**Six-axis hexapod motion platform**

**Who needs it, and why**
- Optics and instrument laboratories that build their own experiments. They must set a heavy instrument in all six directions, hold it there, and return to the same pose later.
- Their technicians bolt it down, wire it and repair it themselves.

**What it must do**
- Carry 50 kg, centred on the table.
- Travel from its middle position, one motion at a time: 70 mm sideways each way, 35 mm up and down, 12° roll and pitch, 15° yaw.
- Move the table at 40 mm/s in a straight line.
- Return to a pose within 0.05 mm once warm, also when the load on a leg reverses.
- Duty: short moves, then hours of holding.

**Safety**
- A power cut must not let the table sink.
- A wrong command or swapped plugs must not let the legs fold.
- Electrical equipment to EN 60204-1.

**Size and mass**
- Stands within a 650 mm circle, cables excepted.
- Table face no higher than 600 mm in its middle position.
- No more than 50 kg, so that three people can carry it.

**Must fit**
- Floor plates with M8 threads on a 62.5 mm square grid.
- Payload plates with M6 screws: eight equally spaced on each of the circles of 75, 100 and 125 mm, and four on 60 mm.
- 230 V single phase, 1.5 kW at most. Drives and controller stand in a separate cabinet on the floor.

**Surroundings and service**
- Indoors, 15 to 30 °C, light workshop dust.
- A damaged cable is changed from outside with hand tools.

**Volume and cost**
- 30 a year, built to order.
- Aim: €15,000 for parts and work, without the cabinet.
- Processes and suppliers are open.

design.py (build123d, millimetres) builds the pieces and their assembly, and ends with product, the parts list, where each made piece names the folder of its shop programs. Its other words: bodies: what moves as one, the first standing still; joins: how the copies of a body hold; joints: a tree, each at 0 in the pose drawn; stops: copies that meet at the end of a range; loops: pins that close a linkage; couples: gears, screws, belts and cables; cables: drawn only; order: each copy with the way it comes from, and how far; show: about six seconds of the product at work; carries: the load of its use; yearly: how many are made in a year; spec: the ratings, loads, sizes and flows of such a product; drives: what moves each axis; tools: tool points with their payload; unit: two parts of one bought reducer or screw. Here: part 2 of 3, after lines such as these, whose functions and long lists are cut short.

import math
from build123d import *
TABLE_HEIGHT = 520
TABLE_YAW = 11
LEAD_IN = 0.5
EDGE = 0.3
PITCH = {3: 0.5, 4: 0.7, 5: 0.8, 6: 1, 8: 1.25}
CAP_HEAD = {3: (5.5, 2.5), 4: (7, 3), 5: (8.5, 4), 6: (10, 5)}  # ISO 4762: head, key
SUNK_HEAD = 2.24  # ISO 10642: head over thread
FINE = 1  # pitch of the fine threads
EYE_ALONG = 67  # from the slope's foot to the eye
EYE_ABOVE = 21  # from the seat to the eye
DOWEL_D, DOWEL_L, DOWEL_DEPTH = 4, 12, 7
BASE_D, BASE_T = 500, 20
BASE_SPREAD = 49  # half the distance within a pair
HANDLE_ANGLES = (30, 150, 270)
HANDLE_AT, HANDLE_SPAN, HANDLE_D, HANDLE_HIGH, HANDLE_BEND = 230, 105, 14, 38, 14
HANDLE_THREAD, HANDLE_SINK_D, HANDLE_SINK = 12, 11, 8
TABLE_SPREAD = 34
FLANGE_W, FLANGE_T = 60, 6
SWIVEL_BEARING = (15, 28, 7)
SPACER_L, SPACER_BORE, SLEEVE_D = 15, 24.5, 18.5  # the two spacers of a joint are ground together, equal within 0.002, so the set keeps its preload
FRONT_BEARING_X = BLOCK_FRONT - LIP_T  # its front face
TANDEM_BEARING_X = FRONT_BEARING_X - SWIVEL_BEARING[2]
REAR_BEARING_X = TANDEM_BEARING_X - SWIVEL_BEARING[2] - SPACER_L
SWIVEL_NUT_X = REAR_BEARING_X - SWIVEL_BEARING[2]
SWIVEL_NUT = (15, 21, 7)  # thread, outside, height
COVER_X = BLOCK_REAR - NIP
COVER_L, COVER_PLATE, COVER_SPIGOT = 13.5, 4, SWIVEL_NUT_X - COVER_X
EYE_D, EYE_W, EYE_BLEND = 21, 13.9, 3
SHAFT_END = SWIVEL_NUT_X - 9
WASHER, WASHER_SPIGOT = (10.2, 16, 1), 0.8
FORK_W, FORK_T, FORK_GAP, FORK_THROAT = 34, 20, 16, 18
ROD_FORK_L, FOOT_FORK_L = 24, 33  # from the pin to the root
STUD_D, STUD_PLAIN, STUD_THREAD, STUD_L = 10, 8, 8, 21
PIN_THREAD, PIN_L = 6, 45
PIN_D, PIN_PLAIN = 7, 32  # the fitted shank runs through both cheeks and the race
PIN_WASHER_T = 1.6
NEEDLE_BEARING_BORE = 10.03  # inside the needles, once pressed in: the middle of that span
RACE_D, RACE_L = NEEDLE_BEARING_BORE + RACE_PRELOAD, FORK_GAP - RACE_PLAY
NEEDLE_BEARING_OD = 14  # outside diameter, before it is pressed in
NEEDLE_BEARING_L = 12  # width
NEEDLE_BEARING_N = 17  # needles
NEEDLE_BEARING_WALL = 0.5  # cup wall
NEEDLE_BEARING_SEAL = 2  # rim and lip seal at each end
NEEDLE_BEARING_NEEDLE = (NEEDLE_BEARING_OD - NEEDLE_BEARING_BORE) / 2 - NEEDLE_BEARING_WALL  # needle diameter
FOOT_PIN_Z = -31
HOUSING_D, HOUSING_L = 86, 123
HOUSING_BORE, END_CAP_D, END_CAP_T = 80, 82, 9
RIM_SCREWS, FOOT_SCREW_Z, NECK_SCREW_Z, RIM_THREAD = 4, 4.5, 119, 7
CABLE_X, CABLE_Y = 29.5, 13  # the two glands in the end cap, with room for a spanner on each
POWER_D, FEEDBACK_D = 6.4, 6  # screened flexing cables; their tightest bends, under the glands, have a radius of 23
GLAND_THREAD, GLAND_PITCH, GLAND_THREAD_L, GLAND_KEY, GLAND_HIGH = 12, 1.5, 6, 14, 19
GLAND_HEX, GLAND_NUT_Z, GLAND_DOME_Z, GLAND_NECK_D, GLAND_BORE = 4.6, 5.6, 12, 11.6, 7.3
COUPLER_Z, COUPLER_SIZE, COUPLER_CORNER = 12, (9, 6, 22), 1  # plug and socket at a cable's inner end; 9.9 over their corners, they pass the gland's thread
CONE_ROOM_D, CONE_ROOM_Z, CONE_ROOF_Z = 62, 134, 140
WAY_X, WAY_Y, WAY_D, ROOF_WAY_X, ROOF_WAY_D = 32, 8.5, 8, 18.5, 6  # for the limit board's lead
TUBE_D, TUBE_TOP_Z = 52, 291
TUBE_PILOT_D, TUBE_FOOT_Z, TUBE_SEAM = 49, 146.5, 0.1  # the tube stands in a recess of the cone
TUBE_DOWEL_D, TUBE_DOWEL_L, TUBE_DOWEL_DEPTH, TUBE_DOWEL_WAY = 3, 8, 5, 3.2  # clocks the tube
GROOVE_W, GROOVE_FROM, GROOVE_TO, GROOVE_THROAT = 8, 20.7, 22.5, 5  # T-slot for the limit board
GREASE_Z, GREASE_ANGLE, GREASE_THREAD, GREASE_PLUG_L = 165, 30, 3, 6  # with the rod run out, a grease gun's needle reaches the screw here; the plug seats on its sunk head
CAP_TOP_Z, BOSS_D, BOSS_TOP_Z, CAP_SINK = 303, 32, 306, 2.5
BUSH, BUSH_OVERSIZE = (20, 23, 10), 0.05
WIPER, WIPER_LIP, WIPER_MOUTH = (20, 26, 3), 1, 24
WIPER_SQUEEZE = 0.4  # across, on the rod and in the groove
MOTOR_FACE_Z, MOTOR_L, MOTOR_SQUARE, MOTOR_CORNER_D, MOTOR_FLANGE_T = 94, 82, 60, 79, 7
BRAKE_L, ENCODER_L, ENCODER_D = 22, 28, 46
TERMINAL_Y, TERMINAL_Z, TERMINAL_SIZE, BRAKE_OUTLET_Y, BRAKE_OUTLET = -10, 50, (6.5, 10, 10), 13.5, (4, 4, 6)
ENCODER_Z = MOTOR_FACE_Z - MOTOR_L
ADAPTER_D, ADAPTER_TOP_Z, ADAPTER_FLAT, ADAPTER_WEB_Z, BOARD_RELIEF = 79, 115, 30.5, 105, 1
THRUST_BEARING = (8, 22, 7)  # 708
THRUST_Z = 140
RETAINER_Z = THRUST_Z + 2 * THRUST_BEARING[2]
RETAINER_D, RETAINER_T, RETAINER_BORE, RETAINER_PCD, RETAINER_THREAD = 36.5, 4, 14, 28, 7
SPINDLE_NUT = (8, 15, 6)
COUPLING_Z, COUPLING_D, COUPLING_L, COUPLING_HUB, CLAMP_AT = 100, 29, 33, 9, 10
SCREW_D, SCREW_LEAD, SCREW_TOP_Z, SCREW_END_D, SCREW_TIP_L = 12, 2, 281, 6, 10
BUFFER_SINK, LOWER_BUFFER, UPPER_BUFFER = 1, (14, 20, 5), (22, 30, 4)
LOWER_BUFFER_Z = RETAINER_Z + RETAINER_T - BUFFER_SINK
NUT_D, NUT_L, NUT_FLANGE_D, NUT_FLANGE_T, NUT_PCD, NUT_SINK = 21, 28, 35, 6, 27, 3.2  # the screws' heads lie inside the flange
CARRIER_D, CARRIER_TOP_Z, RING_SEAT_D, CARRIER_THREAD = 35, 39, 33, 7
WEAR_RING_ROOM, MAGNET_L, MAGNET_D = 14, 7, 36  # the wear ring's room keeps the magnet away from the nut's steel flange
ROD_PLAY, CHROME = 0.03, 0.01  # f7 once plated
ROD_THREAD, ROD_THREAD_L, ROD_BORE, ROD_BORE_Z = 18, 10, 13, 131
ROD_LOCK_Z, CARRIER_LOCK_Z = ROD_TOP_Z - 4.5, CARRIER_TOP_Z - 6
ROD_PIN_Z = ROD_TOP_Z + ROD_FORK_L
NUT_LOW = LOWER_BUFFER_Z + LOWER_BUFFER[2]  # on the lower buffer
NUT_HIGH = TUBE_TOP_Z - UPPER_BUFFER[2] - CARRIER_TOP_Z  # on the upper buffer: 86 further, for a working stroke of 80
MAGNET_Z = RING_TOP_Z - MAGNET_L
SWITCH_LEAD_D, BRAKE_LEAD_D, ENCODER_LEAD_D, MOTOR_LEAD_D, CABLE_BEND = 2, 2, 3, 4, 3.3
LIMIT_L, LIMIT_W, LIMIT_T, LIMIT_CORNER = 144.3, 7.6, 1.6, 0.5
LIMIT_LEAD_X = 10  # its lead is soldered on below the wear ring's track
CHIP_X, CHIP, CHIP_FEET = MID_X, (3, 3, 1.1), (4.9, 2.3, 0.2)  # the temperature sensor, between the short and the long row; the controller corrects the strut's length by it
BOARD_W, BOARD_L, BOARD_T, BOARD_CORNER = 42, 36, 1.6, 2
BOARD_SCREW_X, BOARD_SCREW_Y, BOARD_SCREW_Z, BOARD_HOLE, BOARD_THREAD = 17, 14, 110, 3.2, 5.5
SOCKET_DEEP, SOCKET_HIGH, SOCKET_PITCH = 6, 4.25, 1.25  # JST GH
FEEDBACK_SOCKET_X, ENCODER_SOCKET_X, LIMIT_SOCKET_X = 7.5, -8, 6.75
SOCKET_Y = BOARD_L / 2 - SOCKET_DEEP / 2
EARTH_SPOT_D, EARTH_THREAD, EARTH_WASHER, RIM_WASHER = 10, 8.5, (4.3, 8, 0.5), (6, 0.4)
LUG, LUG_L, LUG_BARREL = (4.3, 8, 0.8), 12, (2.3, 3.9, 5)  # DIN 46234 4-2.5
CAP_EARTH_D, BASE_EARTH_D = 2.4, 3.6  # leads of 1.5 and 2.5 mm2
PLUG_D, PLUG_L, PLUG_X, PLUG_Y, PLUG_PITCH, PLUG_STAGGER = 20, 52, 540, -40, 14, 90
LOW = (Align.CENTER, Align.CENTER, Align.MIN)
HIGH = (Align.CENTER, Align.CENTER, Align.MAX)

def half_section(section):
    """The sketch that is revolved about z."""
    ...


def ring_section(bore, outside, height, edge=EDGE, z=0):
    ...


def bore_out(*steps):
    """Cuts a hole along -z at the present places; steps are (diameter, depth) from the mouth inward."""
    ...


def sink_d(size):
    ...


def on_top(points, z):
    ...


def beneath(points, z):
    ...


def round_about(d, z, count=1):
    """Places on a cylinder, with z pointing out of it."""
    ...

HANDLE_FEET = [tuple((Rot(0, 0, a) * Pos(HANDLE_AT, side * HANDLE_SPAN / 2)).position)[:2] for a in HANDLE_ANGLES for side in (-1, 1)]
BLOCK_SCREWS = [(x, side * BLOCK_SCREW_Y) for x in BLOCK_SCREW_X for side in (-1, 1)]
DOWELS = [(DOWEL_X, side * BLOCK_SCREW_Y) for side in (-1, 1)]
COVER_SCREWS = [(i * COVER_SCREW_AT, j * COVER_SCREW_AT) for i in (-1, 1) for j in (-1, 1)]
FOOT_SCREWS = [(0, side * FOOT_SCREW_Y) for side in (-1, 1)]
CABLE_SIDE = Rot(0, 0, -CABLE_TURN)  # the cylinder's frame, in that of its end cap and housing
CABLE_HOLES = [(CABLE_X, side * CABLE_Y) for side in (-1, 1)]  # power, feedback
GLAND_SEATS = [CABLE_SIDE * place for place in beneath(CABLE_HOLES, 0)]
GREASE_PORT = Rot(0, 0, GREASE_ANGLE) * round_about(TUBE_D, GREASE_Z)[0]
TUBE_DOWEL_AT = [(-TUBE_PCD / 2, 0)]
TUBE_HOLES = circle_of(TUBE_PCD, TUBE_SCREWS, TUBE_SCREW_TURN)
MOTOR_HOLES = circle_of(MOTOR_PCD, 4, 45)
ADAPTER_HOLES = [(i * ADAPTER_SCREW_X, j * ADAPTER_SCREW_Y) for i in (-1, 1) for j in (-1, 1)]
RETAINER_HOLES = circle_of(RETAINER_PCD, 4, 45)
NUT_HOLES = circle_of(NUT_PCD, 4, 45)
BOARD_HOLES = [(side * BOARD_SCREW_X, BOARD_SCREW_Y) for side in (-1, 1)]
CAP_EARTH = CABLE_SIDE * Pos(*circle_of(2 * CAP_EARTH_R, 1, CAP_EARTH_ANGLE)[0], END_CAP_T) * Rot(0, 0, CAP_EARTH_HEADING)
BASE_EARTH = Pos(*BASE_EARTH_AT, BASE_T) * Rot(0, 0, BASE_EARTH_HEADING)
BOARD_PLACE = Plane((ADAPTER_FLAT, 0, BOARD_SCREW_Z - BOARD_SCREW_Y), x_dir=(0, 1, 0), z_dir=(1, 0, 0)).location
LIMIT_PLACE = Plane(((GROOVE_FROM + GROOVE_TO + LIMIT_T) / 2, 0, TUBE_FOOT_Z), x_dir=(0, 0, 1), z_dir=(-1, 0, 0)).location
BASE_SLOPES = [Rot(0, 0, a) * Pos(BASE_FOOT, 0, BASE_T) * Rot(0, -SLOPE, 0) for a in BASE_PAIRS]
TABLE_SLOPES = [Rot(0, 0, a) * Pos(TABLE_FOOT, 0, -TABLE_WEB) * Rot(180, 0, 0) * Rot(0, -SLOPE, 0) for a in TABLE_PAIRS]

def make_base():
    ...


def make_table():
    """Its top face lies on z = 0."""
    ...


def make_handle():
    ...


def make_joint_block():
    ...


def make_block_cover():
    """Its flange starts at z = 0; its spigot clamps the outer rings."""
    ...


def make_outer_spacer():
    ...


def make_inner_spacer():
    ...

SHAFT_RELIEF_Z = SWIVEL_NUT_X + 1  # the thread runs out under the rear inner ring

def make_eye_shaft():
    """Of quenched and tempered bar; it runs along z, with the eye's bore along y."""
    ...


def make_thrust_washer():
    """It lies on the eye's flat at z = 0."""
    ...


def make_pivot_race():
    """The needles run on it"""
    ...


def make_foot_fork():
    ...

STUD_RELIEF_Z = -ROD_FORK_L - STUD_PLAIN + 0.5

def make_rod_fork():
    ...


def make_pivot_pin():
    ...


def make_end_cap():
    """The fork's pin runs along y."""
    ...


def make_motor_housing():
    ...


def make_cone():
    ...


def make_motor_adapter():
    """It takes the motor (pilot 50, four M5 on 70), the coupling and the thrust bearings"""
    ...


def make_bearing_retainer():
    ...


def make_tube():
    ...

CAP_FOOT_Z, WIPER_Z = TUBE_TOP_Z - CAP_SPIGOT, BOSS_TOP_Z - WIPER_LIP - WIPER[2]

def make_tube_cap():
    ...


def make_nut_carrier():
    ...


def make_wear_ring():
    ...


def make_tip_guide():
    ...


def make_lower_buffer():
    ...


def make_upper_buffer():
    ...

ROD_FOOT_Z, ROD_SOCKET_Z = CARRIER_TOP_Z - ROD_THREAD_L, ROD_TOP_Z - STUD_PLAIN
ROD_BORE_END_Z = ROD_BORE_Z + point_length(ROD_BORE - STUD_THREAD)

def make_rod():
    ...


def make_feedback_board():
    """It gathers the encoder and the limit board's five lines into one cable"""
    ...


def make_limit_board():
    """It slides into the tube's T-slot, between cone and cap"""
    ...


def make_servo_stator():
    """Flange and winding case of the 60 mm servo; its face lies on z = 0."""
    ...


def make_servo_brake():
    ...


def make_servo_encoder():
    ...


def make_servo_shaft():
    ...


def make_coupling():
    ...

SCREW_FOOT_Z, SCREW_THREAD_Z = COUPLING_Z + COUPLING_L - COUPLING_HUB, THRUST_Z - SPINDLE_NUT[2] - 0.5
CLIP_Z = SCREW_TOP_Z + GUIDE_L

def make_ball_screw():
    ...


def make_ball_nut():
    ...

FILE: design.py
def make_inner_ring(bore, outside, width):
    with BuildPart() as ring:
        revolve(half_section(ring_section(bore, bore + 0.3 * (outside - bore), width)), Axis.Z)
    return ring.part


def make_outer_ring(bore, outside, width):
    """With its balls and seals."""
    seal, land = bore + 0.3 * (outside - bore) + 0.1, outside - 0.3 * (outside - bore)
    with BuildPart() as ring:
        revolve(half_section([(seal, EDGE), (land, EDGE), (land, 0), (outside, 0, EDGE), (outside, width, EDGE), (land, width), (land, width - EDGE), (seal, width - EDGE)]), Axis.Z)
    return ring.part


def make_lock_nut(thread, outside, height):
    with BuildPart() as nut:
        revolve(half_section([(thread, 0), (outside - 3, 0), (outside, 1.5), (outside, height, LEAD_IN), (thread, height)]), Axis.Z)
        with Locations((0, 0, height / 2)):
            with PolarLocations(outside / 2, 4):
                Box(2.4, 3, height, align=LOW, mode=Mode.SUBTRACT)
    return nut.part


def make_needle_bearing_cup():
    with BuildPart() as cup:
        Cylinder(NEEDLE_BEARING_OD / 2, NEEDLE_BEARING_L)
        fillet(cup.edges().filter_by(GeomType.CIRCLE), 0.8 * NEEDLE_BEARING_WALL)  # drawn and rolled over
        Cylinder(NEEDLE_BEARING_OD / 2 - NEEDLE_BEARING_WALL, NEEDLE_BEARING_L - 2 * NEEDLE_BEARING_SEAL, mode=Mode.SUBTRACT)
        Cylinder(WASHER[0] / 2, NEEDLE_BEARING_L, mode=Mode.SUBTRACT)  # the seals, without their lips
    return Pos(0, 0, NEEDLE_BEARING_L / 2) * cup.part


def make_needle_bearing_needles():
    middle, room = (NEEDLE_BEARING_BORE + NEEDLE_BEARING_NEEDLE) / 2, NEEDLE_BEARING_L - 2 * NEEDLE_BEARING_SEAL
    with BuildPart() as needles:
        Cylinder(middle + 0.25 * NEEDLE_BEARING_NEEDLE, room - 0.2)  # the cage
        Cylinder(middle - 0.2 * NEEDLE_BEARING_NEEDLE, room, mode=Mode.SUBTRACT)
        with PolarLocations(middle, NEEDLE_BEARING_N):
            Cylinder(NEEDLE_BEARING_NEEDLE / 2, room - 0.4 * NEEDLE_BEARING_NEEDLE - 0.6)
    return Pos(0, 0, NEEDLE_BEARING_L / 2) * needles.part


def make_ring(bore, outside, height):
    with BuildPart() as ring:
        with BuildSketch():
            Circle(outside / 2)
            Circle(bore / 2, mode=Mode.SUBTRACT)
        extrude(amount=height)
    return ring.part


def make_rod_bush():
    with BuildPart() as bush:
        revolve(half_section(ring_section(BUSH[0], BUSH[1] + BUSH_OVERSIZE, BUSH[2])), Axis.Z)
    return bush.part


def make_wiper():
    """As moulded, before rod and groove squeeze it."""
    bore, lip, outside, height = WIPER[0], WIPER[0] - WIPER_SQUEEZE, WIPER[1] + WIPER_SQUEEZE, WIPER[2]
    with BuildPart() as wiper:
        revolve(half_section([(bore + 1.5, 0), (outside, 0, LEAD_IN), (outside, height, EDGE), (bore + 3.5, height), (bore + 1.5, height + 2), (lip, height + 2), (lip, height + 1), (bore + 1.5, height / 2)]), Axis.Z)
    return wiper.part


def make_coupler():
    """A keyed wire-to-wire plug, latched in its socket; the cable enters at z = 0."""
    wide, thick, length = COUPLER_SIZE
    with BuildPart() as coupler:
        Box(wide - 1, thick - 0.5, length, align=LOW)
        with Locations((0, 0, length)):
            Box(wide, thick, 0.7 * length, align=HIGH)
        chamfer(coupler.edges().filter_by(Axis.Z), COUPLER_CORNER)
    return coupler.part


def make_socket(pins):
    """A JST GH socket with its latched plug in it; the wires leave toward -y."""
    with BuildPart() as socket:
        Box(SOCKET_PITCH * (pins - 1) + 4.5, SOCKET_DEEP - 2, SOCKET_HIGH, align=(Align.CENTER, Align.MIN, Align.MIN))
        with Locations((0, 0, 0.3)):
            Box(SOCKET_PITCH * (pins - 1) + 2.5, SOCKET_DEEP / 2, SOCKET_HIGH - 0.6, align=(Align.CENTER, Align.MAX, Align.MIN))
    return socket.part


def make_temperature_sensor():
    """An 8-pin chip; its feet are soldered on at z = 0."""
    with BuildPart() as sensor:
        Box(*CHIP, align=LOW)
        Box(*CHIP_FEET, align=LOW)
    return sensor.part


def make_gland(cable):
    """Body, contact spring, seal and dome nut as one, tightened on the cable; its hexagon bears on z = 0."""
    dome_d, mouth_d = GLAND_KEY - 0.5, GLAND_BORE + 1.5
    with BuildPart() as gland:
        revolve(half_section([(0, -GLAND_THREAD_L), (GLAND_THREAD, -GLAND_THREAD_L, 0.7), (GLAND_THREAD, 0), (GLAND_NECK_D, 0), (GLAND_NECK_D, GLAND_DOME_Z), (dome_d, GLAND_DOME_Z),
                              (dome_d, GLAND_HIGH), (0, GLAND_HIGH)]), Axis.Z)
        fillet(gland.edges().group_by(Axis.Z)[-1], (dome_d - mouth_d) / 2)
        for low, high in ((0, GLAND_HEX), (GLAND_NUT_Z, GLAND_DOME_Z)):
            with BuildSketch(Plane.XY.offset(low)):
                RegularPolygon(GLAND_KEY / 2, 6, major_radius=False)
            extrude(amount=high - low)
        with Locations(*beneath([(0, 0)], -GLAND_THREAD_L)):
            bore_out((GLAND_BORE, 0), (GLAND_BORE, GLAND_THREAD_L), (cable, GLAND_THREAD_L), (cable, GLAND_THREAD_L + GLAND_HIGH))
    return gland.part


def make_lug():
    """Its palm lies on z = 0; the lead leaves along +x."""
    (hole, width, thickness), (bore, outside, barrel) = LUG, LUG_BARREL
    with BuildPart() as lug:
        with BuildSketch():
            Circle(width / 2)
            Rectangle(LUG_L - barrel + 1, outside - 1, align=(Align.MIN, Align.CENTER))
            Circle(hole / 2, mode=Mode.SUBTRACT)
        extrude(amount=thickness)
        with BuildSketch(Plane.YZ.offset(LUG_L)):
            with Locations((0, outside / 2)):
                Circle(outside / 2)
                Circle(bore / 2, mode=Mode.SUBTRACT)
        extrude(amount=-barrel)
    return lug.part


def make_plug(thread, cable):
    """A keyed round plug; its cable enters at z = 0."""
    with BuildPart() as plug:
        revolve(half_section([(cable, 0), (11, 0), (PLUG_D - 3, 12), (PLUG_D - 3, PLUG_L - 16), (PLUG_D, PLUG_L - 16, LEAD_IN), (PLUG_D, PLUG_L - 8, LEAD_IN), (thread, PLUG_L - 8), (thread, PLUG_L, LEAD_IN),
                              (thread - 3, PLUG_L), (thread - 3, PLUG_L - 8), (0, PLUG_L - 8), (0, 10), (cable, 10)]), Axis.Z)
        with Locations((thread / 2 - 1.5, 0, PLUG_L - 8)):
            Box(1.2, 1, 7, align=LOW)
    return plug.part


# ======== Standard parts

def key_socket(key, z, depth):
    with BuildSketch(Plane.XY.offset(z)) as socket:
        RegularPolygon(key / 2, 6, major_radius=False)
    extrude(socket.sketch, -depth, mode=Mode.SUBTRACT)


def make_cap_screw(d, length):
    head, key = CAP_HEAD[d]
    with BuildPart() as screw:
        revolve(half_section([(0, -length), (d, -length, 0.12 * d), (d, 0), (head, 0), (head, d, 0.1 * d), (0, d)]), Axis.Z)
        key_socket(key, d, 0.55 * d)
    return screw.part


def make_bonding_screw(d, length):
    """A cap screw with a captive serrated washer, which bears on z = 0."""
    washer_d, washer_t = RIM_WASHER
    with BuildPart() as screw:
        with Locations((0, 0, washer_t)):
            add(make_cap_screw(d, length))
        Cylinder(washer_d / 2, washer_t, align=LOW)
    return screw.part


def make_sunk_screw(d, length):
    with BuildPart() as screw:
        revolve(half_section([(0, -length), (d, -length, 0.1 * d), (d, (1 - SUNK_HEAD) * d / 2), (SUNK_HEAD * d, 0), (0, 0)]), Axis.Z)
        key_socket(CAP_HEAD[d][1] * 0.8, 0, 0.44 * d)
    return screw.part


def make_button_screw(d, length):
    with BuildPart() as screw:
        revolve(half_section([(0, -length), (d, -length, 0.12 * d), (d, 0), (1.9 * d, 0), (1.9 * d, 0.08 * d), (1.5 * d, 0.35 * d), (0.9 * d, 0.55 * d), (0, 0.55 * d)]), Axis.Z)
        key_socket(2 * d / 3, 0.55 * d, 0.33 * d)
    return screw.part


def make_set_screw(d, length):
    with BuildPart() as screw:
        revolve(half_section([(0, -length), (d, -length, 0.12 * d), (d, 0), (0, 0)]), Axis.Z)
        key_socket(d / 2, 0, 0.4 * length)
    return screw.part


def make_pin_nut():
    with BuildPart() as nut:
        with BuildSketch():
            RegularPolygon(5, 6, major_radius=False)
        extrude(amount=7)
        revolve(half_section([(PIN_THREAD, 0), (9.9, 0), (11.7, 0.7), (11.7, 4.5), (9.9, 5.2), (9.4, 5.2), (9.4, 7, 0.7), (PIN_THREAD, 7)]), Axis.Z, mode=Mode.INTERSECT)
    return nut.part


def make_dowel(d, length):
    with BuildPart() as dowel:
        revolve(half_section([(0, 0), (d, 0, 0.4), (d, length, 0.4), (0, length)]), Axis.Z)
    return dowel.part


def make_clip():
    with BuildPart() as clip:
        with BuildSketch():
            Circle(5.5)
            Circle(2.5, mode=Mode.SUBTRACT)
            Rectangle(6, 4.1, align=(Align.MIN, Align.CENTER), mode=Mode.SUBTRACT)
        extrude(amount=0.7)
    return clip.part


# ======== Where everything stands

def axis_of(place, way):
    return (place * Pos(*way)).position - place.position


def frame(origin, y, z):
    return Plane(origin, x_dir=y.cross(z), z_dir=z).location


def table_place(x=0, y=0, z=0, roll=0, pitch=0, yaw=TABLE_YAW):
    return Pos(x, y, TABLE_HEIGHT + z) * Rot(roll, pitch, yaw)


def upper_blocks(table):
    """In the order of the struts: the two of a lower pair run to different upper pairs."""
    return [table * TABLE_SLOPES[(k + (side > 0)) % 3] * Pos(EYE_ALONG, side * TABLE_SPREAD, EYE_ABOVE) for k in range(3) for side in (-1, 1)]


X, Y, Z = (1, 0, 0), (0, 1, 0), (0, 0, 1)
STRUTS = range(6)
TURNED_ROUND = (1, 4, 5)  # a cylinder goes into its joint either way round
TABLE = table_place()
BLOCKS = [slope * Pos(EYE_ALONG, side * BASE_SPREAD, EYE_ABOVE) for slope in BASE_SLOPES for side in (-1, 1)] + upper_blocks(TABLE)  # six below, six above
SPANS = [BLOCKS[k + 6].position - BLOCKS[k].position for k in STRUTS]
ALONG = [span.normalized() for span in SPANS]
PIN_AXES = [ALONG[j % 6].cross(axis_of(block, X)).normalized() for j, block in enumerate(BLOCKS)]
FEET = [frame(BLOCKS[k].position, PIN_AXES[k], ALONG[k]) for k in STRUTS]
HOUSINGS = [FEET[k] * Pos(0, 0, -FOOT_PIN_Z) * Rot(0, 0, 180 if k in TURNED_ROUND else 0) for k in STRUTS]
CYLINDERS = [housing * CABLE_SIDE for housing in HOUSINGS]
RODS = [frame(BLOCKS[k + 6].position, PIN_AXES[k + 6], ALONG[k]) * Pos(0, 0, -ROD_PIN_Z) for k in STRUTS]
NUT_AT = [span.length + FOOT_PIN_Z - ROD_PIN_Z for span in SPANS]
EYES = [frame(block.position, pin, axis_of(block, X)) for block, pin in zip(BLOCKS, PIN_AXES)]
# z points at the pin's head: below all heads lie the same way round, above the nuts of a pair face each other.
PINS = [eye * Rot(90 if j < 6 or j % 2 else -90, 0, 0) for j, eye in enumerate(EYES)]
FORKS = [foot * Rot(180, 0, 0) for foot in FEET] + [RODS[k] * Pos(0, 0, ROD_PIN_Z) * Rot(0, 0, 180 * (k % 2)) for k in STRUTS]
REARWARD = Plane((0, 0, 0), x_dir=(0, -1, 0), z_dir=(-1, 0, 0)).location  # in a block: z points away from the eye
COVERS = [block * Pos(COVER_X, 0, 0) * REARWARD for block in BLOCKS]
BOARDS = [cylinder * BOARD_PLACE for cylinder in CYLINDERS]
PLUG_ROW = [("power", 0), ("feedback", 0), ("power", 5), ("feedback", 5), ("power", 4), ("feedback", 4), ("feedback", 1), ("power", 1), ("power", 2), ("feedback", 2), ("feedback", 3), ("power", 3)]
PLUGS = {end: Pos(PLUG_X + row % 2 * PLUG_STAGGER, PLUG_Y - row * PLUG_PITCH, PLUG_D / 2) * Rot(0, 90, 0) for row, end in enumerate(PLUG_ROW)}
EARTHS = [housing * CAP_EARTH for housing in HOUSINGS] + [BASE_EARTH]
CABINET_LUG = Pos(PLUG_X + LUG_L, PLUG_Y + 1.5 * PLUG_PITCH, 0) * Rot(0, 0, 180)


def each(frames, piece, *places):
    """Copies of a piece at the places of each frame."""
    return [at * place * piece for at in frames for place in places or [Pos()]]


def at_z(*heights):
    return [Pos(0, 0, z) for z in heights]


if __name__ == "__main__":
    swivel_seats = [Pos(x, 0, 0) * REARWARD for x in (FRONT_BEARING_X, TANDEM_BEARING_X, REAR_BEARING_X)]
    thrust_seats = at_z(THRUST_Z, THRUST_Z + THRUST_BEARING[2])
    sunk = lambda size: (sink_d(size) - SUNK_HEAD * size) / 2
    assembly = Compound(children=[
        make_base(),  # Base-1
        TABLE * make_table(),  # Table-1
        *each([Rot(0, 0, a) for a in HANDLE_ANGLES], make_handle(), Pos(HANDLE_AT, 0, BASE_T)),  # Handle
        *each([Pos()], make_cap_screw(6, 20), *beneath(HANDLE_FEET, HANDLE_SINK)),  # Handle screw
        *each(BLOCKS, make_joint_block()),  # Joint block
        *each(BLOCKS, make_cap_screw(5, 14), *on_top(BLOCK_SCREWS, FLANGE_T - EYE_ABOVE)),  # Block screw
        *each(BLOCKS, make_dowel(DOWEL_D, DOWEL_L), *on_top(DOWELS, FLANGE_T - EYE_ABOVE - DOWEL_L)),  # Dowel
        *each(BLOCKS, make_outer_ring(*SWIVEL_BEARING), *swivel_seats),  # Swivel bearing outer ring
        *each(BLOCKS, make_inner_ring(*SWIVEL_BEARING), *swivel_seats),  # Swivel bearing inner ring
        *each(BLOCKS, make_outer_spacer(), Pos(REAR_BEARING_X + SPACER_L, 0, 0) * REARWARD),  # Outer spacer
        *each(BLOCKS, make_inner_spacer(), Pos(REAR_BEARING_X + SPACER_L, 0, 0) * REARWARD),  # Inner spacer
        *each(BLOCKS, make_lock_nut(*SWIVEL_NUT), Pos(SWIVEL_NUT_X, 0, 0) * REARWARD),  # Swivel lock nut
        *each(COVERS, make_block_cover()),  # Block cover
        *each(COVERS, make_cap_screw(3, 10), *on_top(COVER_SCREWS, COVER_PLATE)),  # Cover screw
        *each(EYES, make_eye_shaft()),  # Eye shaft
        *each(PINS, make_needle_bearing_cup(), *at_z(-NEEDLE_BEARING_L / 2)),  # Needle bearing cup
        *each(PINS, make_needle_bearing_needles(), *at_z(-NEEDLE_BEARING_L / 2)),  # Needle bearing needles
        *each(PINS, make_thrust_washer(), *beneath([(0, 0)], -EYE_W / 2), *at_z(EYE_W / 2)),  # Thrust washer
        *each(PINS, make_pivot_race(), *at_z(-RACE_L / 2)),  # Pivot race
        *each(PINS, make_pivot_pin(), *at_z(FORK_W / 2)),  # Pivot pin
        *each(PINS, make_ring(6.4, 12, PIN_WASHER_T), *beneath([(0, 0)], -FORK_W / 2)),  # Pin washer
        *each(PINS, make_pin_nut(), *beneath([(0, 0)], -FORK_W / 2 - PIN_WASHER_T)),  # Pin nut
        *each(FORKS[:6], make_foot_fork()),  # Foot fork
        *each(HOUSINGS, make_sunk_screw(5, 16), *on_top(FOOT_SCREWS, END_CAP_T - sunk(5))),  # Foot screw
        *each(HOUSINGS, make_end_cap()),  # End cap
        *each(HOUSINGS, make_gland(POWER_D), GLAND_SEATS[0]),  # Power gland
        *each(HOUSINGS, make_gland(FEEDBACK_D), GLAND_SEATS[1]),  # Feedback gland
        *each(CYLINDERS, make_coupler(), Pos(*CABLE_HOLES[0], COUPLER_Z)),  # Power coupler
        *each(CYLINDERS, make_coupler(), Pos(*CABLE_HOLES[1], COUPLER_Z)),  # Feedback coupler
        *each(HOUSINGS, make_motor_housing()),  # Motor housing
        *each(HOUSINGS, make_bonding_screw(3, 8), *round_about(HOUSING_D, FOOT_SCREW_Z, RIM_SCREWS)),  # Rim screw
        *each(HOUSINGS, make_sunk_screw(3, 10), *round_about(HOUSING_D - 2 * sunk(3), NECK_SCREW_Z, RIM_SCREWS)),  # Neck screw
        *each(CYLINDERS, make_servo_stator(), *at_z(MOTOR_FACE_Z)),  # Servo motor
        *each(CYLINDERS, make_servo_brake(), *at_z(ENCODER_Z + ENCODER_L)),  # Servo brake
        *each(CYLINDERS, make_servo_encoder(), *at_z(ENCODER_Z)),  # Servo encoder
        *each(CYLINDERS, make_servo_shaft(), *at_z(MOTOR_FACE_Z)),  # Servo shaft
        *each(CYLINDERS, make_cap_screw(5, 16), *beneath(MOTOR_HOLES, MOTOR_FACE_Z - MOTOR_FLANGE_T)),  # Motor screw
        *each(CYLINDERS, make_coupling(), *at_z(COUPLING_Z)),  # Coupling
        *each(CYLINDERS, make_motor_adapter()),  # Motor adapter
        *each(CYLINDERS, make_cap_screw(4, 30), *beneath(ADAPTER_HOLES, MOTOR_FACE_Z)),  # Adapter screw
        *each(CYLINDERS, make_outer_ring(*THRUST_BEARING), *thrust_seats),  # Thrust bearing outer ring
        *each(CYLINDERS, make_inner_ring(*THRUST_BEARING), *thrust_seats),  # Thrust bearing inner ring
        *each(CYLINDERS, make_lock_nut(*SPINDLE_NUT), *beneath([(0, 0)], THRUST_Z)),  # Spindle lock nut
        *each(CYLINDERS, make_bearing_retainer(), *at_z(RETAINER_Z)),  # Bearing retainer
        *each(CYLINDERS, make_sunk_screw(3, 10), *on_top(RETAINER_HOLES, RETAINER_Z + RETAINER_T - sunk(3))),  # Retainer screw
        *each(CYLINDERS, make_lower_buffer(), *at_z(LOWER_BUFFER_Z)),  # Lower buffer
        *each(CYLINDERS, make_ball_screw()),  # Ball screw
        *each(CYLINDERS, make_tip_guide(), *at_z(SCREW_TOP_Z)),  # Tip guide
        *each(CYLINDERS, make_clip(), *at_z(CLIP_Z)),  # Tip clip
        *each(CYLINDERS, make_cone()),  # Cone
        *each(CYLINDERS, make_tube()),  # Tube
        *each(CYLINDERS, make_cap_screw(3, 12), *beneath(TUBE_HOLES, CONE_ROOF_Z)),  # Tube screw
        *each(CYLINDERS, make_dowel(TUBE_DOWEL_D, TUBE_DOWEL_L), *on_top(TUBE_DOWEL_AT, TUBE_FOOT_Z - TUBE_DOWEL_L / 2)),  # Tube dowel
        *each(CYLINDERS, make_sunk_screw(GREASE_THREAD, GREASE_PLUG_L), GREASE_PORT * Pos(0, 0, -sunk(GREASE_THREAD))),  # Grease plug
        *each(CYLINDERS, make_limit_board(), LIMIT_PLACE),  # Limit board
        *each(CYLINDERS, make_temperature_sensor(), LIMIT_PLACE * Pos(CHIP_X, 0, LIMIT_T)),  # Temperature sensor
        *each(CYLINDERS, make_tube_cap()),  # Tube cap
        *each(CYLINDERS, make_cap_screw(3, 16), *on_top(TUBE_HOLES, CAP_TOP_Z - CAP_SINK)),  # Tube cap screw
        *each(CYLINDERS, make_rod_bush(), *at_z(TUBE_TOP_Z)),  # Rod bush
        *each(CYLINDERS, make_wiper(), *at_z(WIPER_Z)),  # Wiper
        *each(CYLINDERS, make_upper_buffer(), *at_z(TUBE_TOP_Z - UPPER_BUFFER[2])),  # Upper buffer
        *each(BOARDS, make_feedback_board()),  # Feedback board
        *each(BOARDS, make_button_screw(3, 6), *on_top(BOARD_HOLES, BOARD_T)),  # Board screw
        *each(BOARDS, make_socket(9), Pos(FEEDBACK_SOCKET_X, -SOCKET_Y, BOARD_T)),  # Feedback socket
        *each(BOARDS, make_socket(4), Pos(ENCODER_SOCKET_X, -SOCKET_Y, BOARD_T)),  # Encoder socket
        *each(BOARDS, make_socket(7), Pos(LIMIT_SOCKET_X, SOCKET_Y, BOARD_T) * Rot(0, 0, 180)),  # Limit socket
        *each(RODS, make_ball_nut()),  # Ball nut
        *each(RODS, make_cap_screw(3, 8), *beneath(NUT_HOLES, NUT_SINK)),  # Flange screw
        *each(RODS, make_nut_carrier()),  # Nut carrier
        *each(RODS, make_wear_ring(), *at_z(NUT_FLANGE_T)),  # Wear ring
        *each(RODS, make_ring(RING_SEAT_D, MAGNET_D, MAGNET_L), *at_z(MAGNET_Z)),  # Ring magnet
        *each(RODS, make_set_screw(4, 8), *round_about(ROD_THREAD + 2 * 8, CARRIER_LOCK_Z)),  # Carrier set screw
        *each(RODS, make_rod()),  # Rod
        *each(RODS, make_set_screw(3, 3), *round_about(STUD_D - ROD_PLAY + 2 * 3, ROD_LOCK_Z)),  # Rod set screw
        *each(FORKS[6:], make_rod_fork()),  # Rod fork
        *each([*EARTHS, CABINET_LUG], make_lug()),  # Earth terminal

        *each(EARTHS, make_ring(*EARTH_WASHER), *at_z(-EARTH_WASHER[2])),  # Earth washer
        *each(EARTHS, make_cap_screw(4, 8), *at_z(LUG[2])),  # Earth screw
        *each([PLUGS["power", k] for k in STRUTS], make_plug(17, POWER_D)),  # Power plug
        *each([PLUGS["feedback", k] for k in STRUTS], make_plug(12, FEEDBACK_D)),  # Feedback plug
    ])


# ======== The product

def copies(piece, k, count=1):
    """The copies of a piece that belong to strut or joint k."""
    return [f"{piece}-{k * count + n + 1}" for n in range(count)]


def one(piece, k):
    return copies(piece, k)[0]


def gather(k, counts):
    return [name for piece, count in counts.items() for name in copies(piece, k, count)]


IN_BLOCK = {"Joint block": 1, "Block screw": 4, "Dowel": 2, "Swivel bearing outer ring": 3, "Outer spacer": 1, "Block cover": 1, "Cover screw": 4}
IN_EYE = {"Eye shaft": 1, "Swivel bearing inner ring": 3, "Inner spacer": 1, "Swivel lock nut": 1, "Needle bearing cup": 1, "Thrust washer": 2}
IN_FORK = {"Pivot pin": 1, "Pivot race": 1, "Needle bearing needles": 1, "Pin washer": 1, "Pin nut": 1}
IN_EARTH = {"Earth washer": 1, "Earth terminal": 1, "Earth screw": 1}
COUPLERS, GLANDS, SOCKETS = {"Power coupler": 1, "Feedback coupler": 1}, {"Power gland": 1, "Feedback gland": 1}, {"Feedback socket": 1, "Encoder socket": 1, "Limit socket": 1}
IN_CYLINDER = {"Motor housing": 1, "Foot fork": 1, "Foot screw": 2, "End cap": 1, "Rim screw": 4, "Neck screw": 4, "Servo motor": 1, "Servo brake": 1, "Servo encoder": 1, "Motor screw": 4,
               "Motor adapter": 1, "Adapter screw": 4, "Thrust bearing outer ring": 2, "Bearing retainer": 1, "Retainer screw": 4, "Lower buffer": 1, "Cone": 1, "Tube": 1, "Tube screw": 6, "Tube dowel": 1, "Grease plug": 1,
               "Tube cap": 1, "Tube cap screw": 6, "Rod bush": 1, "Wiper": 1, "Upper buffer": 1, "Feedback board": 1, "Board screw": 2, "Limit board": 1, "Temperature sensor": 1, **SOCKETS, **COUPLERS, **GLANDS}
IN_SPINDLE = {"Ball screw": 1, "Servo shaft": 1, "Coupling": 1, "Thrust bearing inner ring": 2, "Spindle lock nut": 1, "Tip guide": 1, "Tip clip": 1}
IN_ROD = {"Rod": 1, "Ball nut": 1, "Flange screw": 4, "Nut carrier": 1, "Wear ring": 1, "Ring magnet": 1, "Carrier set screw": 1, "Rod set screw": 1, "Rod fork": 1}


def bodies():
    found = {"base": ["Base-1"], "table": ["Table-1"] + [name for k in STRUTS for name in gather(k + 6, IN_BLOCK)]}
    for k in STRUTS:
        found[f"lower eye {k + 1}"] = gather(k, IN_EYE)
        found[f"cylinder {k + 1}"] = gather(k, IN_CYLINDER) + gather(k, IN_FORK) + gather(k, IN_EARTH)
        found[f"spindle {k + 1}"] = gather(k, IN_SPINDLE)
        found[f"rod {k + 1}"] = gather(k, IN_ROD) + gather(k + 6, IN_FORK)
        found[f"upper eye {k + 1}"] = gather(k + 6, IN_EYE)
    return found


def joins(k):
    pairs = [[one("Coupling", k), one("Servo shaft", k), "clamp"], [one("Coupling", k), one("Ball screw", k), "clamp"],
             [one("Rod bush", k), one("Tube cap", k), "press"], [one("Wiper", k), one("Tube cap", k), "snap"],
             [one("Upper buffer", k), one("Tube cap", k), "glue"], [one("Lower buffer", k), one("Bearing retainer", k), "glue"], [one("Ring magnet", k), one("Nut carrier", k), "glue"]]
    pairs += [[one("Tube dowel", k), one("Tube", k), "press"], [one("Temperature sensor", k), one("Limit board", k), "solder"]]
    pairs += [[socket, one("Feedback board", k), "solder"] for socket in gather(k, SOCKETS)]
    for j, plate in ((k, "Base-1"), (k + 6, "Table-1")):
        pairs += [[one("Needle bearing cup", j), one("Eye shaft", j), "press"]] + [[dowel, plate, "press"] for dowel in copies("Dowel", j, 2)]
        pairs += [[washer, one("Eye shaft", j), "glue"] for washer in copies("Thrust washer", j, 2)]  # with retaining compound
    return pairs


# The table's travels, one at a time, from its neutral height. The controller works out the pose of each command, a single strut's jog too, and keeps it inside them.
# Not every set of six lengths is a pose: the linkage would fold with neighbouring struts 67 apart in length. The fold guard in the stop circuit keeps them within 62,
# where the payload puts 560 N at most on a strut. In these travels the shortest strut stays 1 clear of the short zone, but for the lift, which takes all six in together.
MID_Z, SHIFT, LIFT, TILT, SWING, SPEED = 7.5, 80, 40, 15, 20, 50
LOWER_SWING, UPPER_SWING, TWIST = 25, 30, 45


def joints(k):
    n, low, high = k + 1, BLOCKS[k], BLOCKS[k + 6]
    hinge = lambda name, on, moves, at, axis, swing: {"name": f"{name} {n}", "type": "hinge", "on": on, "moves": moves, "at": at.position, "axis": axis, **({"range": [-swing, swing]} if swing else {})}
    chain = [hinge("lower swivel", "base", f"lower eye {n}", low, axis_of(low, X), LOWER_SWING),
             hinge("lower pin", f"lower eye {n}", f"cylinder {n}", low, PIN_AXES[k], LOWER_SWING),
             {"name": f"strut {n}", "type": "turn-slide", "on": f"cylinder {n}", "moves": f"rod {n}", "at": (CYLINDERS[k] * Pos(0, 0, TUBE_TOP_Z)).position, "axis": ALONG[k],
              "range": {"slide": [NUT_LOW - NUT_AT[k], NUT_HIGH - NUT_AT[k]], "turn": [-TWIST, TWIST]}},
             hinge("motor", f"cylinder {n}", f"spindle {n}", CYLINDERS[k] * Pos(0, 0, THRUST_Z), ALONG[k], None),
             hinge("upper pin", f"rod {n}", f"upper eye {n}", high, PIN_AXES[k + 6], UPPER_SWING)]
    # The other five upper swivels are hinges of the same range; they stand under "loops"
    return chain + ([hinge("upper swivel", f"upper eye {n}", "table", high, axis_of(high, X), UPPER_SWING)] if k == 0 else [])


def put(names, place, way, travel):
    return {"put": [names] if isinstance(names, str) else names, "from": axis_of(place, way), "travel": travel}


UP, DOWN, OUT, IN = Z, (0, 0, -1), X, (-1, 0, 0)


def earth_steps(k):
    return [put(name, EARTHS[k], UP, 10) for name in gather(k, IN_EARTH)]


def joint_steps(j):
    """A bearing block with its eye shaft, built on the bench."""
    block, washers = BLOCKS[j], copies("Thrust washer", j, 2)
    front, tandem, rear = map(list, zip(copies("Swivel bearing outer ring", j, 3), copies("Swivel bearing inner ring", j, 3)))
    return [{"group": f"eye {j + 1}", "steps": [{"put": copies("Eye shaft", j)}, put(gather(j, {"Needle bearing cup": 1, "Needle bearing needles": 1}), PINS[j], UP, 20),
                                                put(one("Pivot race", j), PINS[j], UP, 20), put(washers[0], PINS[j], DOWN, 5), put(washers[1], PINS[j], UP, 5)]},
            {"group": f"joint {j + 1}", "steps": [
                {"put": copies("Joint block", j)},
                put(front, block, IN, 45), put(tandem, block, IN, 40), put(f"@eye {j + 1}", block, OUT, 55),
                put(one("Inner spacer", j), block, IN, 45), put(one("Outer spacer", j), block, IN, 45),
                put(rear, block, IN, 25), put(one("Swivel lock nut", j), block, IN, 15),
                put(one("Block cover", j), block, IN, 15), put(copies("Cover screw", j, 4), block, IN, 25)]}]


def strut_steps(k):
    """An electric cylinder, built on the bench."""
    n, at, rod = k + 1, CYLINDERS[k], RODS[k]
    outer, inner = copies("Thrust bearing outer ring", k, 2), copies("Thrust bearing inner ring", k, 2)
    radial = lambda piece: [put(name, HOUSINGS[k] * Rot(0, 0, 360 * i / RIM_SCREWS), OUT, 15) for i, name in enumerate(copies(piece, k, RIM_SCREWS))]
    group = lambda name, *steps: {"group": f"{name} {n}", "steps": list(steps)}
    return [
        group("carrier", {"put": copies("Nut carrier", k)}, put(one("Ring magnet", k), rod, DOWN, 25), put(one("Wear ring", k), rod, DOWN, 15),
              put(one("Rod", k), rod, UP, 15), put(one("Carrier set screw", k), rod, OUT, 12)),
        group("spindle", {"put": [one("Ball screw", k), one("Ball nut", k)]}, put(one("Tip guide", k), at, UP, 15), put(one("Tip clip", k), at, IN, 10),
              put(f"@carrier {n}", at, UP, 100), put(copies("Flange screw", k, 4), at, DOWN, 15)),
        group("motor", {"put": gather(k, {"Servo motor": 1, "Servo brake": 1, "Servo encoder": 1, "Servo shaft": 1})}, put(one("Coupling", k), at, UP, 25)),
        group("switches", {"put": copies("Limit board", k)}, put(one("Temperature sensor", k), at, IN, 10)),
        group("barrel", {"put": copies("Tube", k)}, put(one("Tube dowel", k), at, DOWN, 10), put(one("Grease plug", k), at * GREASE_PORT, UP, 10), put(f"@switches {n}", at, DOWN, 150),
              put(one("Cone", k), at, DOWN, 20), put(copies("Tube screw", k, 6), at, DOWN, 45)),
        group("board", {"put": copies("Feedback board", k)}, put(gather(k, SOCKETS), at, OUT, 10)),
        group("foot", {"put": copies("End cap", k)}, put(one("Foot fork", k), at, DOWN, 10), put(copies("Foot screw", k, 2), at, UP, 20), *earth_steps(k)),
        group("cap", {"put": copies("Tube cap", k)}, put(one("Rod bush", k), at, DOWN, 20), put(one("Upper buffer", k), at, DOWN, 10), put(one("Wiper", k), at, UP, 10)),
        group("strut", {"put": copies("Motor adapter", k)}, put([outer[0], inner[0]], at, UP, 20), put([outer[1], inner[1]], at, UP, 15),
              put(one("Bearing retainer", k), at, UP, 10), put(copies("Retainer screw", k, 4), at, UP, 15), put(one("Lower buffer", k), at, UP, 10),
              put(f"@spindle {n}", at, UP, 45), put(one("Spindle lock nut", k), at, DOWN, 40),
              put(f"@motor {n}", at, DOWN, 35), put(copies("Motor screw", k, 4), at, DOWN, 110),
              put(f"@barrel {n}", at, UP, 260), put(copies("Adapter screw", k, 4), at, DOWN, 115),
              put(f"@board {n}", at, OUT, 15), put(copies("Board screw", k, 2), at, OUT, 15),
              put(one("Motor housing", k), at, DOWN, 120), *radial("Neck screw"),
              put(f"@foot {n}", at, DOWN, 20), *radial("Rim screw"),
              put(f"@cap {n}", at, UP, 85), put(copies("Tube cap screw", k, 6), at, UP, 20),
              put(one("Rod fork", k), rod, UP, 25), put(one("Rod set screw", k), rod, OUT, 8),
              put(gather(k, COUPLERS), at, DOWN, 45), put(gather(k, GLANDS), at, DOWN, 20))]


def pin_steps(j, fork_place):
    beside = lambda piece, travel: {"put": copies(piece, j), "path": [axis_of(PINS[j], UP) * travel, axis_of(fork_place, OUT) * 80]}
    return [beside("Pivot pin", PIN_L + 2), beside("Pin washer", -14), beside("Pin nut", -12)]


def seat_steps(joints_of_plate):
    """On the bench, the dowels are pressed into the bare plate; then each joint is set on its two and screwed down."""
    return [put(copies("Dowel", j, 2), BLOCKS[j], UP, 20) for j in joints_of_plate] + [
        step for j in joints_of_plate for step in (put(f"@joint {j + 1}", BLOCKS[j], UP, 30), put(copies("Block screw", j, 4), BLOCKS[j], UP, 20))]


def order():
    lower, upper = range(6), range(6, 12)
    steps = [step for j in (*lower, *upper) for step in joint_steps(j)] + [{"group": "top", "steps": [{"put": ["Table-1"]}, *seat_steps(upper)]}]
    steps += [{"put": ["Base-1"]}, put([f"Handle-{n}" for n in (1, 2, 3)], Pos(), UP, 20), put([f"Handle screw-{n + 1}" for n in range(6)], Pos(), DOWN, 30), *earth_steps(6), *seat_steps(lower)]
    for k in (1, 0, 3, 2, 5, 4):
        steps += [*strut_steps(k), put(f"@strut {k + 1}", CYLINDERS[k], UP, 30), *pin_steps(k, FEET[k])]
    # The table is lowered onto a fixture with the rods run in; then the rods are run out, and their forks take the eyes. The fixture is left out
    steps += [{**put("@top", Pos(), UP, 50), "aside": {name: ALONG[k] * -25 for k in STRUTS for name in gather(k, IN_ROD)}}]
    steps += [step for k in STRUTS for step in pin_steps(k + 6, RODS[k])]
    return steps + [put([one(plug, k) for plug in ("Power plug", "Feedback plug") for k in STRUTS] + [one("Earth terminal", len(EARTHS))], Pos(), UP, 30)]


def show(*poses):
    steps, before = [], [0] * len(STRUTS)
    for table in [table_place(**{"z": MID_Z, "yaw": 0, **pose}) for pose in poses] + [TABLE]:
        blocks = upper_blocks(table)
        slides = [round((blocks[k].position - BLOCKS[k].position).length - SPANS[k].length, 2) for k in STRUTS]
        longest = max(abs(new - old) for new, old in zip(slides, before))
        steps.append({"move": {f"strut {k + 1}.slide": slides[k] for k in STRUTS}, "seconds": math.ceil(10 * longest / SPEED) / 10})
        before = slides
    return steps


FLOOR_RUNS = {
    ("power", 0): [(80, 219, 58), (85, 208, 40), (93, 188, 29), (104, 161, 25), (121, 117, 25), (138, 74, 25), (160, 33, 30), (189, -2, 40), (226, -31, 47),
                   (267, -52, 41), (309, -63, 25), (353, -65, 10), (399, -60, 4), (445, -51, 5), (491, -42, 8)],
    ("feedback", 0): [(80, 243, 67), (85, 231, 50), (92, 209, 41), (98, 181, 35), (104, 134, 28), (108, 86, 25), (113, 38, 24), (123, -8, 25), (144, -51, 31),
                      (176, -84, 42), (218, -105, 47), (264, -113, 38), (311, -111, 26), (357, -101, 16), (402, -87, 8), (447, -72, 4), (492, -58, 8)],
    ("power", 1): [(-80, 245, 66), (-86, 232, 50), (-92, 210, 42), (-93, 181, 35), (-85, 135, 27), (-70, 90, 25), (-48, 48, 25), (-20, 10, 25), (10, -26, 25),
                   (38, -64, 26), (64, -103, 30), (92, -141, 38), (128, -171, 46), (171, -188, 46), (217, -192, 34), (262, -188, 19), (307, -180, 8), (353, -170, 4),
                   (399, -158, 4), (445, -147, 5), (491, -140, 8)],
    ("feedback", 1): [(-81, 221, 55), (-85, 209, 38), (-83, 187, 29), (-74, 158, 25), (-54, 116, 24), (-28, 75, 25), (0, 37, 24), (25, -4, 24), (47, -46, 24),
                      (67, -89, 28), (92, -128, 38), (127, -158, 50), (171, -174, 52), (217, -178, 39), (262, -176, 22), (307, -169, 10), (354, -161, 4), (400, -150, 4),
                      (446, -137, 4), (492, -127, 8)],
    ("power", 2): [(-230, -40, 58), (-220, -31, 41), (-201, -22, 31), (-172, -20, 25), (-125, -34, 25), (-82, -56, 25), (-42, -84, 25), (-3, -112, 25), (35, -142, 26),
                   (74, -169, 33), (117, -191, 44), (163, -203, 46), (210, -206, 34), (256, -201, 19), (302, -191, 8), (348, -179, 4), (396, -168, 4), (443, -159, 5),
                   (491, -153, 8)],
    ("feedback", 2): [(-251, -52, 67), (-243, -41, 50), (-226, -26, 41), (-201, -14, 32), (-154, -10, 25), (-107, -19, 24), (-64, -39, 24), (-25, -66, 24), (10, -98, 24),
                      (44, -131, 25), (80, -161, 32), (121, -183, 42), (166, -196, 46), (212, -200, 38), (258, -196, 25), (304, -190, 16), (351, -183, 10), (398, -176, 5),
                      (445, -170, 4), (492, -167, 8)],
    ("power", 3): [(-179, -124, 61), (-171, -116, 43), (-153, -107, 31), (-124, -102, 25), (-77, -109, 25), (-33, -126, 25), (7, -152, 25), (45, -180, 29), (83, -207, 36),
                   (125, -228, 37), (169, -240, 25), (215, -241, 12), (261, -234, 5), (306, -220, 4), (351, -205, 6), (397, -194, 7), (444, -190, 8), (491, -193, 9)],
    ("feedback", 3): [(-200, -136, 71), (-194, -126, 53), (-179, -113, 40), (-154, -100, 30), (-109, -93, 24), (-63, -101, 24), (-21, -121, 24), (17, -147, 26), (54, -174, 33),
                      (92, -201, 40), (133, -222, 40), (176, -232, 27), (220, -232, 13), (265, -224, 5), (310, -210, 4), (354, -196, 4), (399, -186, 4), (446, -182, 5),
                      (492, -180, 8)],
    ("power", 4): [(210, -138, 72), (228, -134, 61), (251, -128, 53), (279, -123, 44), (321, -120, 31), (362, -120, 17), (405, -116, 6), (448, -108, 4), (491, -99, 8)],
    ("feedback", 4): [(189, -128, 63), (208, -130, 53), (231, -133, 48), (260, -139, 42), (305, -151, 27), (351, -154, 11), (399, -142, 4), (445, -127, 4), (492, -114, 8)],
    ("power", 5): [(260, -57, 69), (277, -59, 56), (298, -61, 44), (324, -67, 30), (364, -75, 16), (406, -78, 12), (449, -75, 11), (491, -70, 10)],
    ("feedback", 5): [(237, -47, 58), (252, -55, 43), (270, -64, 32), (297, -75, 22), (343, -90, 12), (392, -97, 4), (443, -92, 4), (492, -84, 8)],
}
EARTH_RUN = [(175, 59, 27), (203, 21, 40), (234, -16, 46), (273, -44, 39), (316, -58, 22), (363, -58, 8), (410, -48, 3), (457, -33, 4), (504, -22, 5)]


def lug_end(body, place, way=1):
    return [body, (place * Pos(LUG_L, 0, LUG_BARREL[1] / 2)).position, axis_of(place, X) * way]


def cables(k):
    """The two cables and six leads of one strut; the points inside are in the cylinder's own frame."""
    inside = lambda point, way: [f"cylinder {k + 1}", (CYLINDERS[k] * Pos(*point)).position, axis_of(CYLINDERS[k], way)]
    cable = lambda d, *through: {"d": d, "finish": "black rubber", "through": list(through)}

    def bend(x, y, z, d, *headings):
        """Points round a centre; heading -90 is down, 0 outward, 90 up."""
        ways = [(math.cos(math.radians(h)), math.sin(math.radians(h))) for h in headings]
        return [inside((x + CABLE_BEND * d * up, y, z - CABLE_BEND * d * out), (out, 0, up)) for out, up in ways]

    def to_cabinet(kind, d, y):
        """Its cores end in the coupler's contacts; so the cable, which the gland grips just below, carries the coupler."""
        entry = PLUGS[kind, k].position
        return cable(d, *[inside((CABLE_X, y, z), DOWN) for z in (COUPLER_Z + COUPLER_SIZE[2] / 2, -GLAND_HIGH)], *[["base", point] for point in FLOOR_RUNS[kind, k]],
                     ["base", (PLUG_X - 2 * d, entry.Y, entry.Z), X], ["base", entry, X])

    low_sockets, high_sockets = (BOARD_SCREW_Z - BOARD_SCREW_Y + side * BOARD_L / 2 for side in (-1, 1))
    socket_x, beside_motor, coupler_top = ADAPTER_FLAT + BOARD_T + SOCKET_HIGH / 2, MOTOR_SQUARE / 2 + TERMINAL_SIZE[0] / 2, COUPLER_Z + COUPLER_SIZE[2]
    on_limit_board = GROOVE_FROM - SWITCH_LEAD_D / 2
    return [
        to_cabinet("power", POWER_D, -CABLE_Y), to_cabinet("feedback", FEEDBACK_D, CABLE_Y),
        # The leads from the two couplers and the earth lead each have a loop of 60 beside the encoder, so that a coupler can be drawn out through its hole,
        # and the end cap laid aside; they are drawn without
        cable(MOTOR_LEAD_D, inside((beside_motor - 1, 1 - CABLE_Y, coupler_top), UP), inside((beside_motor - 0.5, TERMINAL_Y, TERMINAL_Z), UP)),
        cable(ENCODER_LEAD_D, inside((beside_motor - 1, CABLE_Y - 1.5, coupler_top), UP), inside((socket_x, FEEDBACK_SOCKET_X, low_sockets), UP)),
        cable(BRAKE_LEAD_D, inside((beside_motor - 1, CABLE_Y + 1.5, coupler_top), UP), inside((beside_motor - 1, BRAKE_OUTLET_Y, ENCODER_Z + ENCODER_L + BRAKE_L - BRAKE_OUTLET[2]), UP)),
        {**cable(CAP_EARTH_D, lug_end(f"cylinder {k + 1}", EARTHS[k]), inside((beside_motor - 1.5, -CABLE_Y - 5, coupler_top - 4), UP),
                 inside((beside_motor - 1, TERMINAL_Y - (MOTOR_LEAD_D + CAP_EARTH_D + 0.6) / 2, TERMINAL_Z), UP)), "finish": "green plastic"},
        cable(ENCODER_LEAD_D, *bend(ENCODER_D / 2, 0, ENCODER_Z + ENCODER_L / 4 + CABLE_BEND * ENCODER_LEAD_D, ENCODER_LEAD_D, 0, 30, 60, 90),
              inside((socket_x, 0, TERMINAL_Z + TERMINAL_SIZE[2]), UP), inside((socket_x, ENCODER_SOCKET_X, low_sockets), UP)),
        cable(SWITCH_LEAD_D, *[inside((on_limit_board, 0, z), DOWN) for z in (TUBE_FOOT_Z + LIMIT_LEAD_X, TUBE_FOOT_Z, CONE_ROOF_Z + 1)], inside((socket_x, WAY_Y, high_sockets), DOWN))]


def made(folder, material, finish, *threads):
    return {"folder": folder, "material": material, "finish": finish, **({"threads": list(threads)} if threads else {})}


def bought(name, material, finish, grams, *threads):
    return {"bought": name, "material": material, "finish": finish, "grams": grams, **({"threads": list(threads)} if threads else {})}


def thread(male, d, pitch, start, end):
    return {"male": male, "d": d, "pitch": pitch, "from": [0, 0, start], "to": [0, 0, end]}


def screw(name):
    return {"bought": name, "finish": "blackened steel"}


ALUMINIUM, ANODISED, BLACKENED = "aluminium 6061-T6", "#3a3b3d anodised aluminium", "blackened steel"
SERVO = "flat AC servo motor 60 mm, 230 V 100 W, 0.32 N m, 3000 rpm, with 24 V 7 W holding brake 0.39 N m and battery-less 17-bit multi-turn absolute encoder"
BALL_SCREW = f"ball screw and preloaded compact nut 12 x 2, without wipers, ground, thread {SCREW_TOP_Z - RETAINER_Z} long, ends and flange to drawing, 3.6 kN"
SWIVEL_NAME = "angular contact ball bearing 7902, 15 x 28 x 7, 25 degrees, sealed, matched set of three (tandem and back to back), light preload"
THRUST_NAME = "angular contact ball bearing 708, 8 x 22 x 7, 25 degrees, sealed, matched pair (face to face), light preload"
NEEDLE_NAME = "drawn cup needle bearing HK1012-2RS, 10 x 14 x 12, sealed and greased for life"
GLAND_NAME = "EMC cable gland M12 x 1.5, nickel-plated brass, with contact spring for the braid, cable 3 to 6.5 mm, IP68"
PAYLOAD = 50  # kg
THRUST = 2 * math.pi * 0.32 * 0.9 / SCREW_LEAD * 1000  # N, at the motor's rated torque

product = {
    "name": "Six-axis hexapod motion platform",
    "yearly": 30,
    "pieces": {
        "Base": made("base", ALUMINIUM, ANODISED),
        "Table": made("table", ALUMINIUM, ANODISED),
        "Handle": made("handle", "mild steel S235", "black paint"),
        "Joint block": made("joint_block", ALUMINIUM, ANODISED),
        "Block cover": made("block_cover", ALUMINIUM, ANODISED),
        "Outer spacer": made("outer_spacer", "steel C45", BLACKENED),
        "Inner spacer": made("inner_spacer", "steel C45", BLACKENED),
        "Eye shaft": made("eye_shaft", "alloy steel 42CrMo4", BLACKENED, thread(True, SWIVEL_NUT[0], FINE, SHAFT_END, SHAFT_RELIEF_Z - 2)),
        "Pivot pin": made("pivot_pin", "alloy steel 42CrMo4", BLACKENED, thread(True, PIN_THREAD, PITCH[PIN_THREAD], -PIN_L, -PIN_PLAIN - 2)),
        "Pivot race": made("pivot_race", "bearing steel 100Cr6", "bright steel"),
        "Thrust washer": made("thrust_washer", "phosphor bronze", "tin"),
        "Foot fork": made("foot_fork", "steel C45", BLACKENED),
        "Rod fork": made("rod_fork", "steel C45", BLACKENED, thread(True, STUD_THREAD, PITCH[STUD_THREAD], -ROD_FORK_L - STUD_L, STUD_RELIEF_Z - 2.5)),
        "End cap": made("end_cap", ALUMINIUM, ANODISED),
        "Motor housing": made("motor_housing", ALUMINIUM, ANODISED),
        "Cone": made("cone", ALUMINIUM, ANODISED),
        "Motor adapter": made("motor_adapter", ALUMINIUM, "aluminium"),
        "Bearing retainer": made("bearing_retainer", "steel C45", BLACKENED),
        "Tube": made("tube", ALUMINIUM, ANODISED),
        "Tube cap": made("tube_cap", ALUMINIUM, ANODISED),
        "Nut carrier": made("nut_carrier", "stainless steel 303", "stainless steel", thread(False, ROD_THREAD, FINE, NUT_L + 0.5, CARRIER_TOP_Z)),
        "Wear ring": made("wear_ring", "acetal (POM)", "white plastic"),
        "Tip guide": made("tip_guide", "acetal (POM)", "white plastic"),
        "Lower buffer": made("lower_buffer", "TPU", "#c98a2b plastic"),
        "Upper buffer": made("upper_buffer", "TPU", "#c98a2b plastic"),
        "Rod": made("rod", "steel C45", "chrome", thread(True, ROD_THREAD, FINE, ROD_FOOT_Z, CARRIER_TOP_Z - 2), thread(False, STUD_THREAD, PITCH[STUD_THREAD], ROD_BORE_END_Z, ROD_SOCKET_Z)),
        "Feedback board": made("feedback_board", "FR4", "green"),
        "Limit board": made("limit_board", "FR4", "green"),
        "Servo motor": bought(SERVO, "aluminium case, steel laminations, copper", "black paint", 380),
        "Servo brake": bought(SERVO, "steel", "dark grey paint", 240),
        "Servo encoder": bought(SERVO, "PA6-GF30", "#b3261e plastic", 70),
        "Servo shaft": bought(SERVO, "steel with neodymium magnets", "bright steel", 110),
        "Coupling": bought("double disc coupling with clamp hubs 29 x 33, bores 8 and 6, 4 N m", "aluminium, spring steel", "aluminium", 42),
        "Ball screw": bought(BALL_SCREW, "bearing steel", "bright steel", 118, thread(True, SCREW_D, SCREW_LEAD, RETAINER_Z, SCREW_TOP_Z), thread(True, SPINDLE_NUT[0], FINE, SCREW_THREAD_Z, THRUST_Z + 1.5)),
        "Ball nut": bought(BALL_SCREW, "bearing steel", "grey steel", 75, thread(False, SCREW_D, SCREW_LEAD, 0, NUT_L)),
        "Thrust bearing outer ring": bought(THRUST_NAME, "bearing steel", "bright steel", 8.5),
        "Thrust bearing inner ring": bought(THRUST_NAME, "bearing steel", "bright steel", 3.5),
        "Swivel bearing outer ring": bought(SWIVEL_NAME, "bearing steel", "bright steel", 10.5),
        "Swivel bearing inner ring": bought(SWIVEL_NAME, "bearing steel", "bright steel", 5),
        "Spindle lock nut": bought("self-locking bearing nut M8 x 1, 15 x 6", "steel", BLACKENED, 5, thread(False, SPINDLE_NUT[0], FINE, 0, SPINDLE_NUT[2])),
        "Swivel lock nut": bought("self-locking bearing nut M15 x 1, 21 x 7", "steel", BLACKENED, 8, thread(False, SWIVEL_NUT[0], FINE, 0, SWIVEL_NUT[2])),
        "Needle bearing cup": bought(NEEDLE_NAME, "case-hardened sheet steel", "bright steel", 2.8),
        "Needle bearing needles": bought(NEEDLE_NAME, "bearing steel 100Cr6 needles in a steel cage", "bright steel", 1.8),
        "Rod bush": bought("wrapped composite bush 20 x 23 x 10", "mild steel strip with sintered bronze and PTFE lining", "tin-plated steel", 7.6),
        "Wiper": bought("snap-in rod wiper 20 x 26 x 3", "rubber NBR", "black rubber", 0.8),
        "Ring magnet": bought(f"bonded ring magnet {MAGNET_D} x {RING_SEAT_D} x {MAGNET_L}, 0.65 T, magnetised along", "bonded neodymium", "dark grey plastic", 7),
        "Power gland": bought(GLAND_NAME, "brass", "nickel", 15, thread(True, GLAND_THREAD, GLAND_PITCH, -GLAND_THREAD_L, 0)),
        "Feedback gland": bought(GLAND_NAME, "brass", "nickel", 15, thread(True, GLAND_THREAD, GLAND_PITCH, -GLAND_THREAD_L, 0)),
        "Power coupler": bought("slim wire-to-wire plug and socket, keyed and latched, 3 pins and earth, 600 V, 5 A", "pa66", "black plastic", 2),
        "Feedback coupler": bought("slim wire-to-wire plug and socket, keyed and latched, 12 pins, 50 V, 1 A", "pa66", "white plastic", 2),
        "Feedback socket": bought("JST GH socket with latched plug, 9 pins, 1 A", "PA9T", "white plastic", 0.6),
        "Encoder socket": bought("JST GH socket with latched plug, 4 pins, 1 A", "PA9T", "white plastic", 0.35),
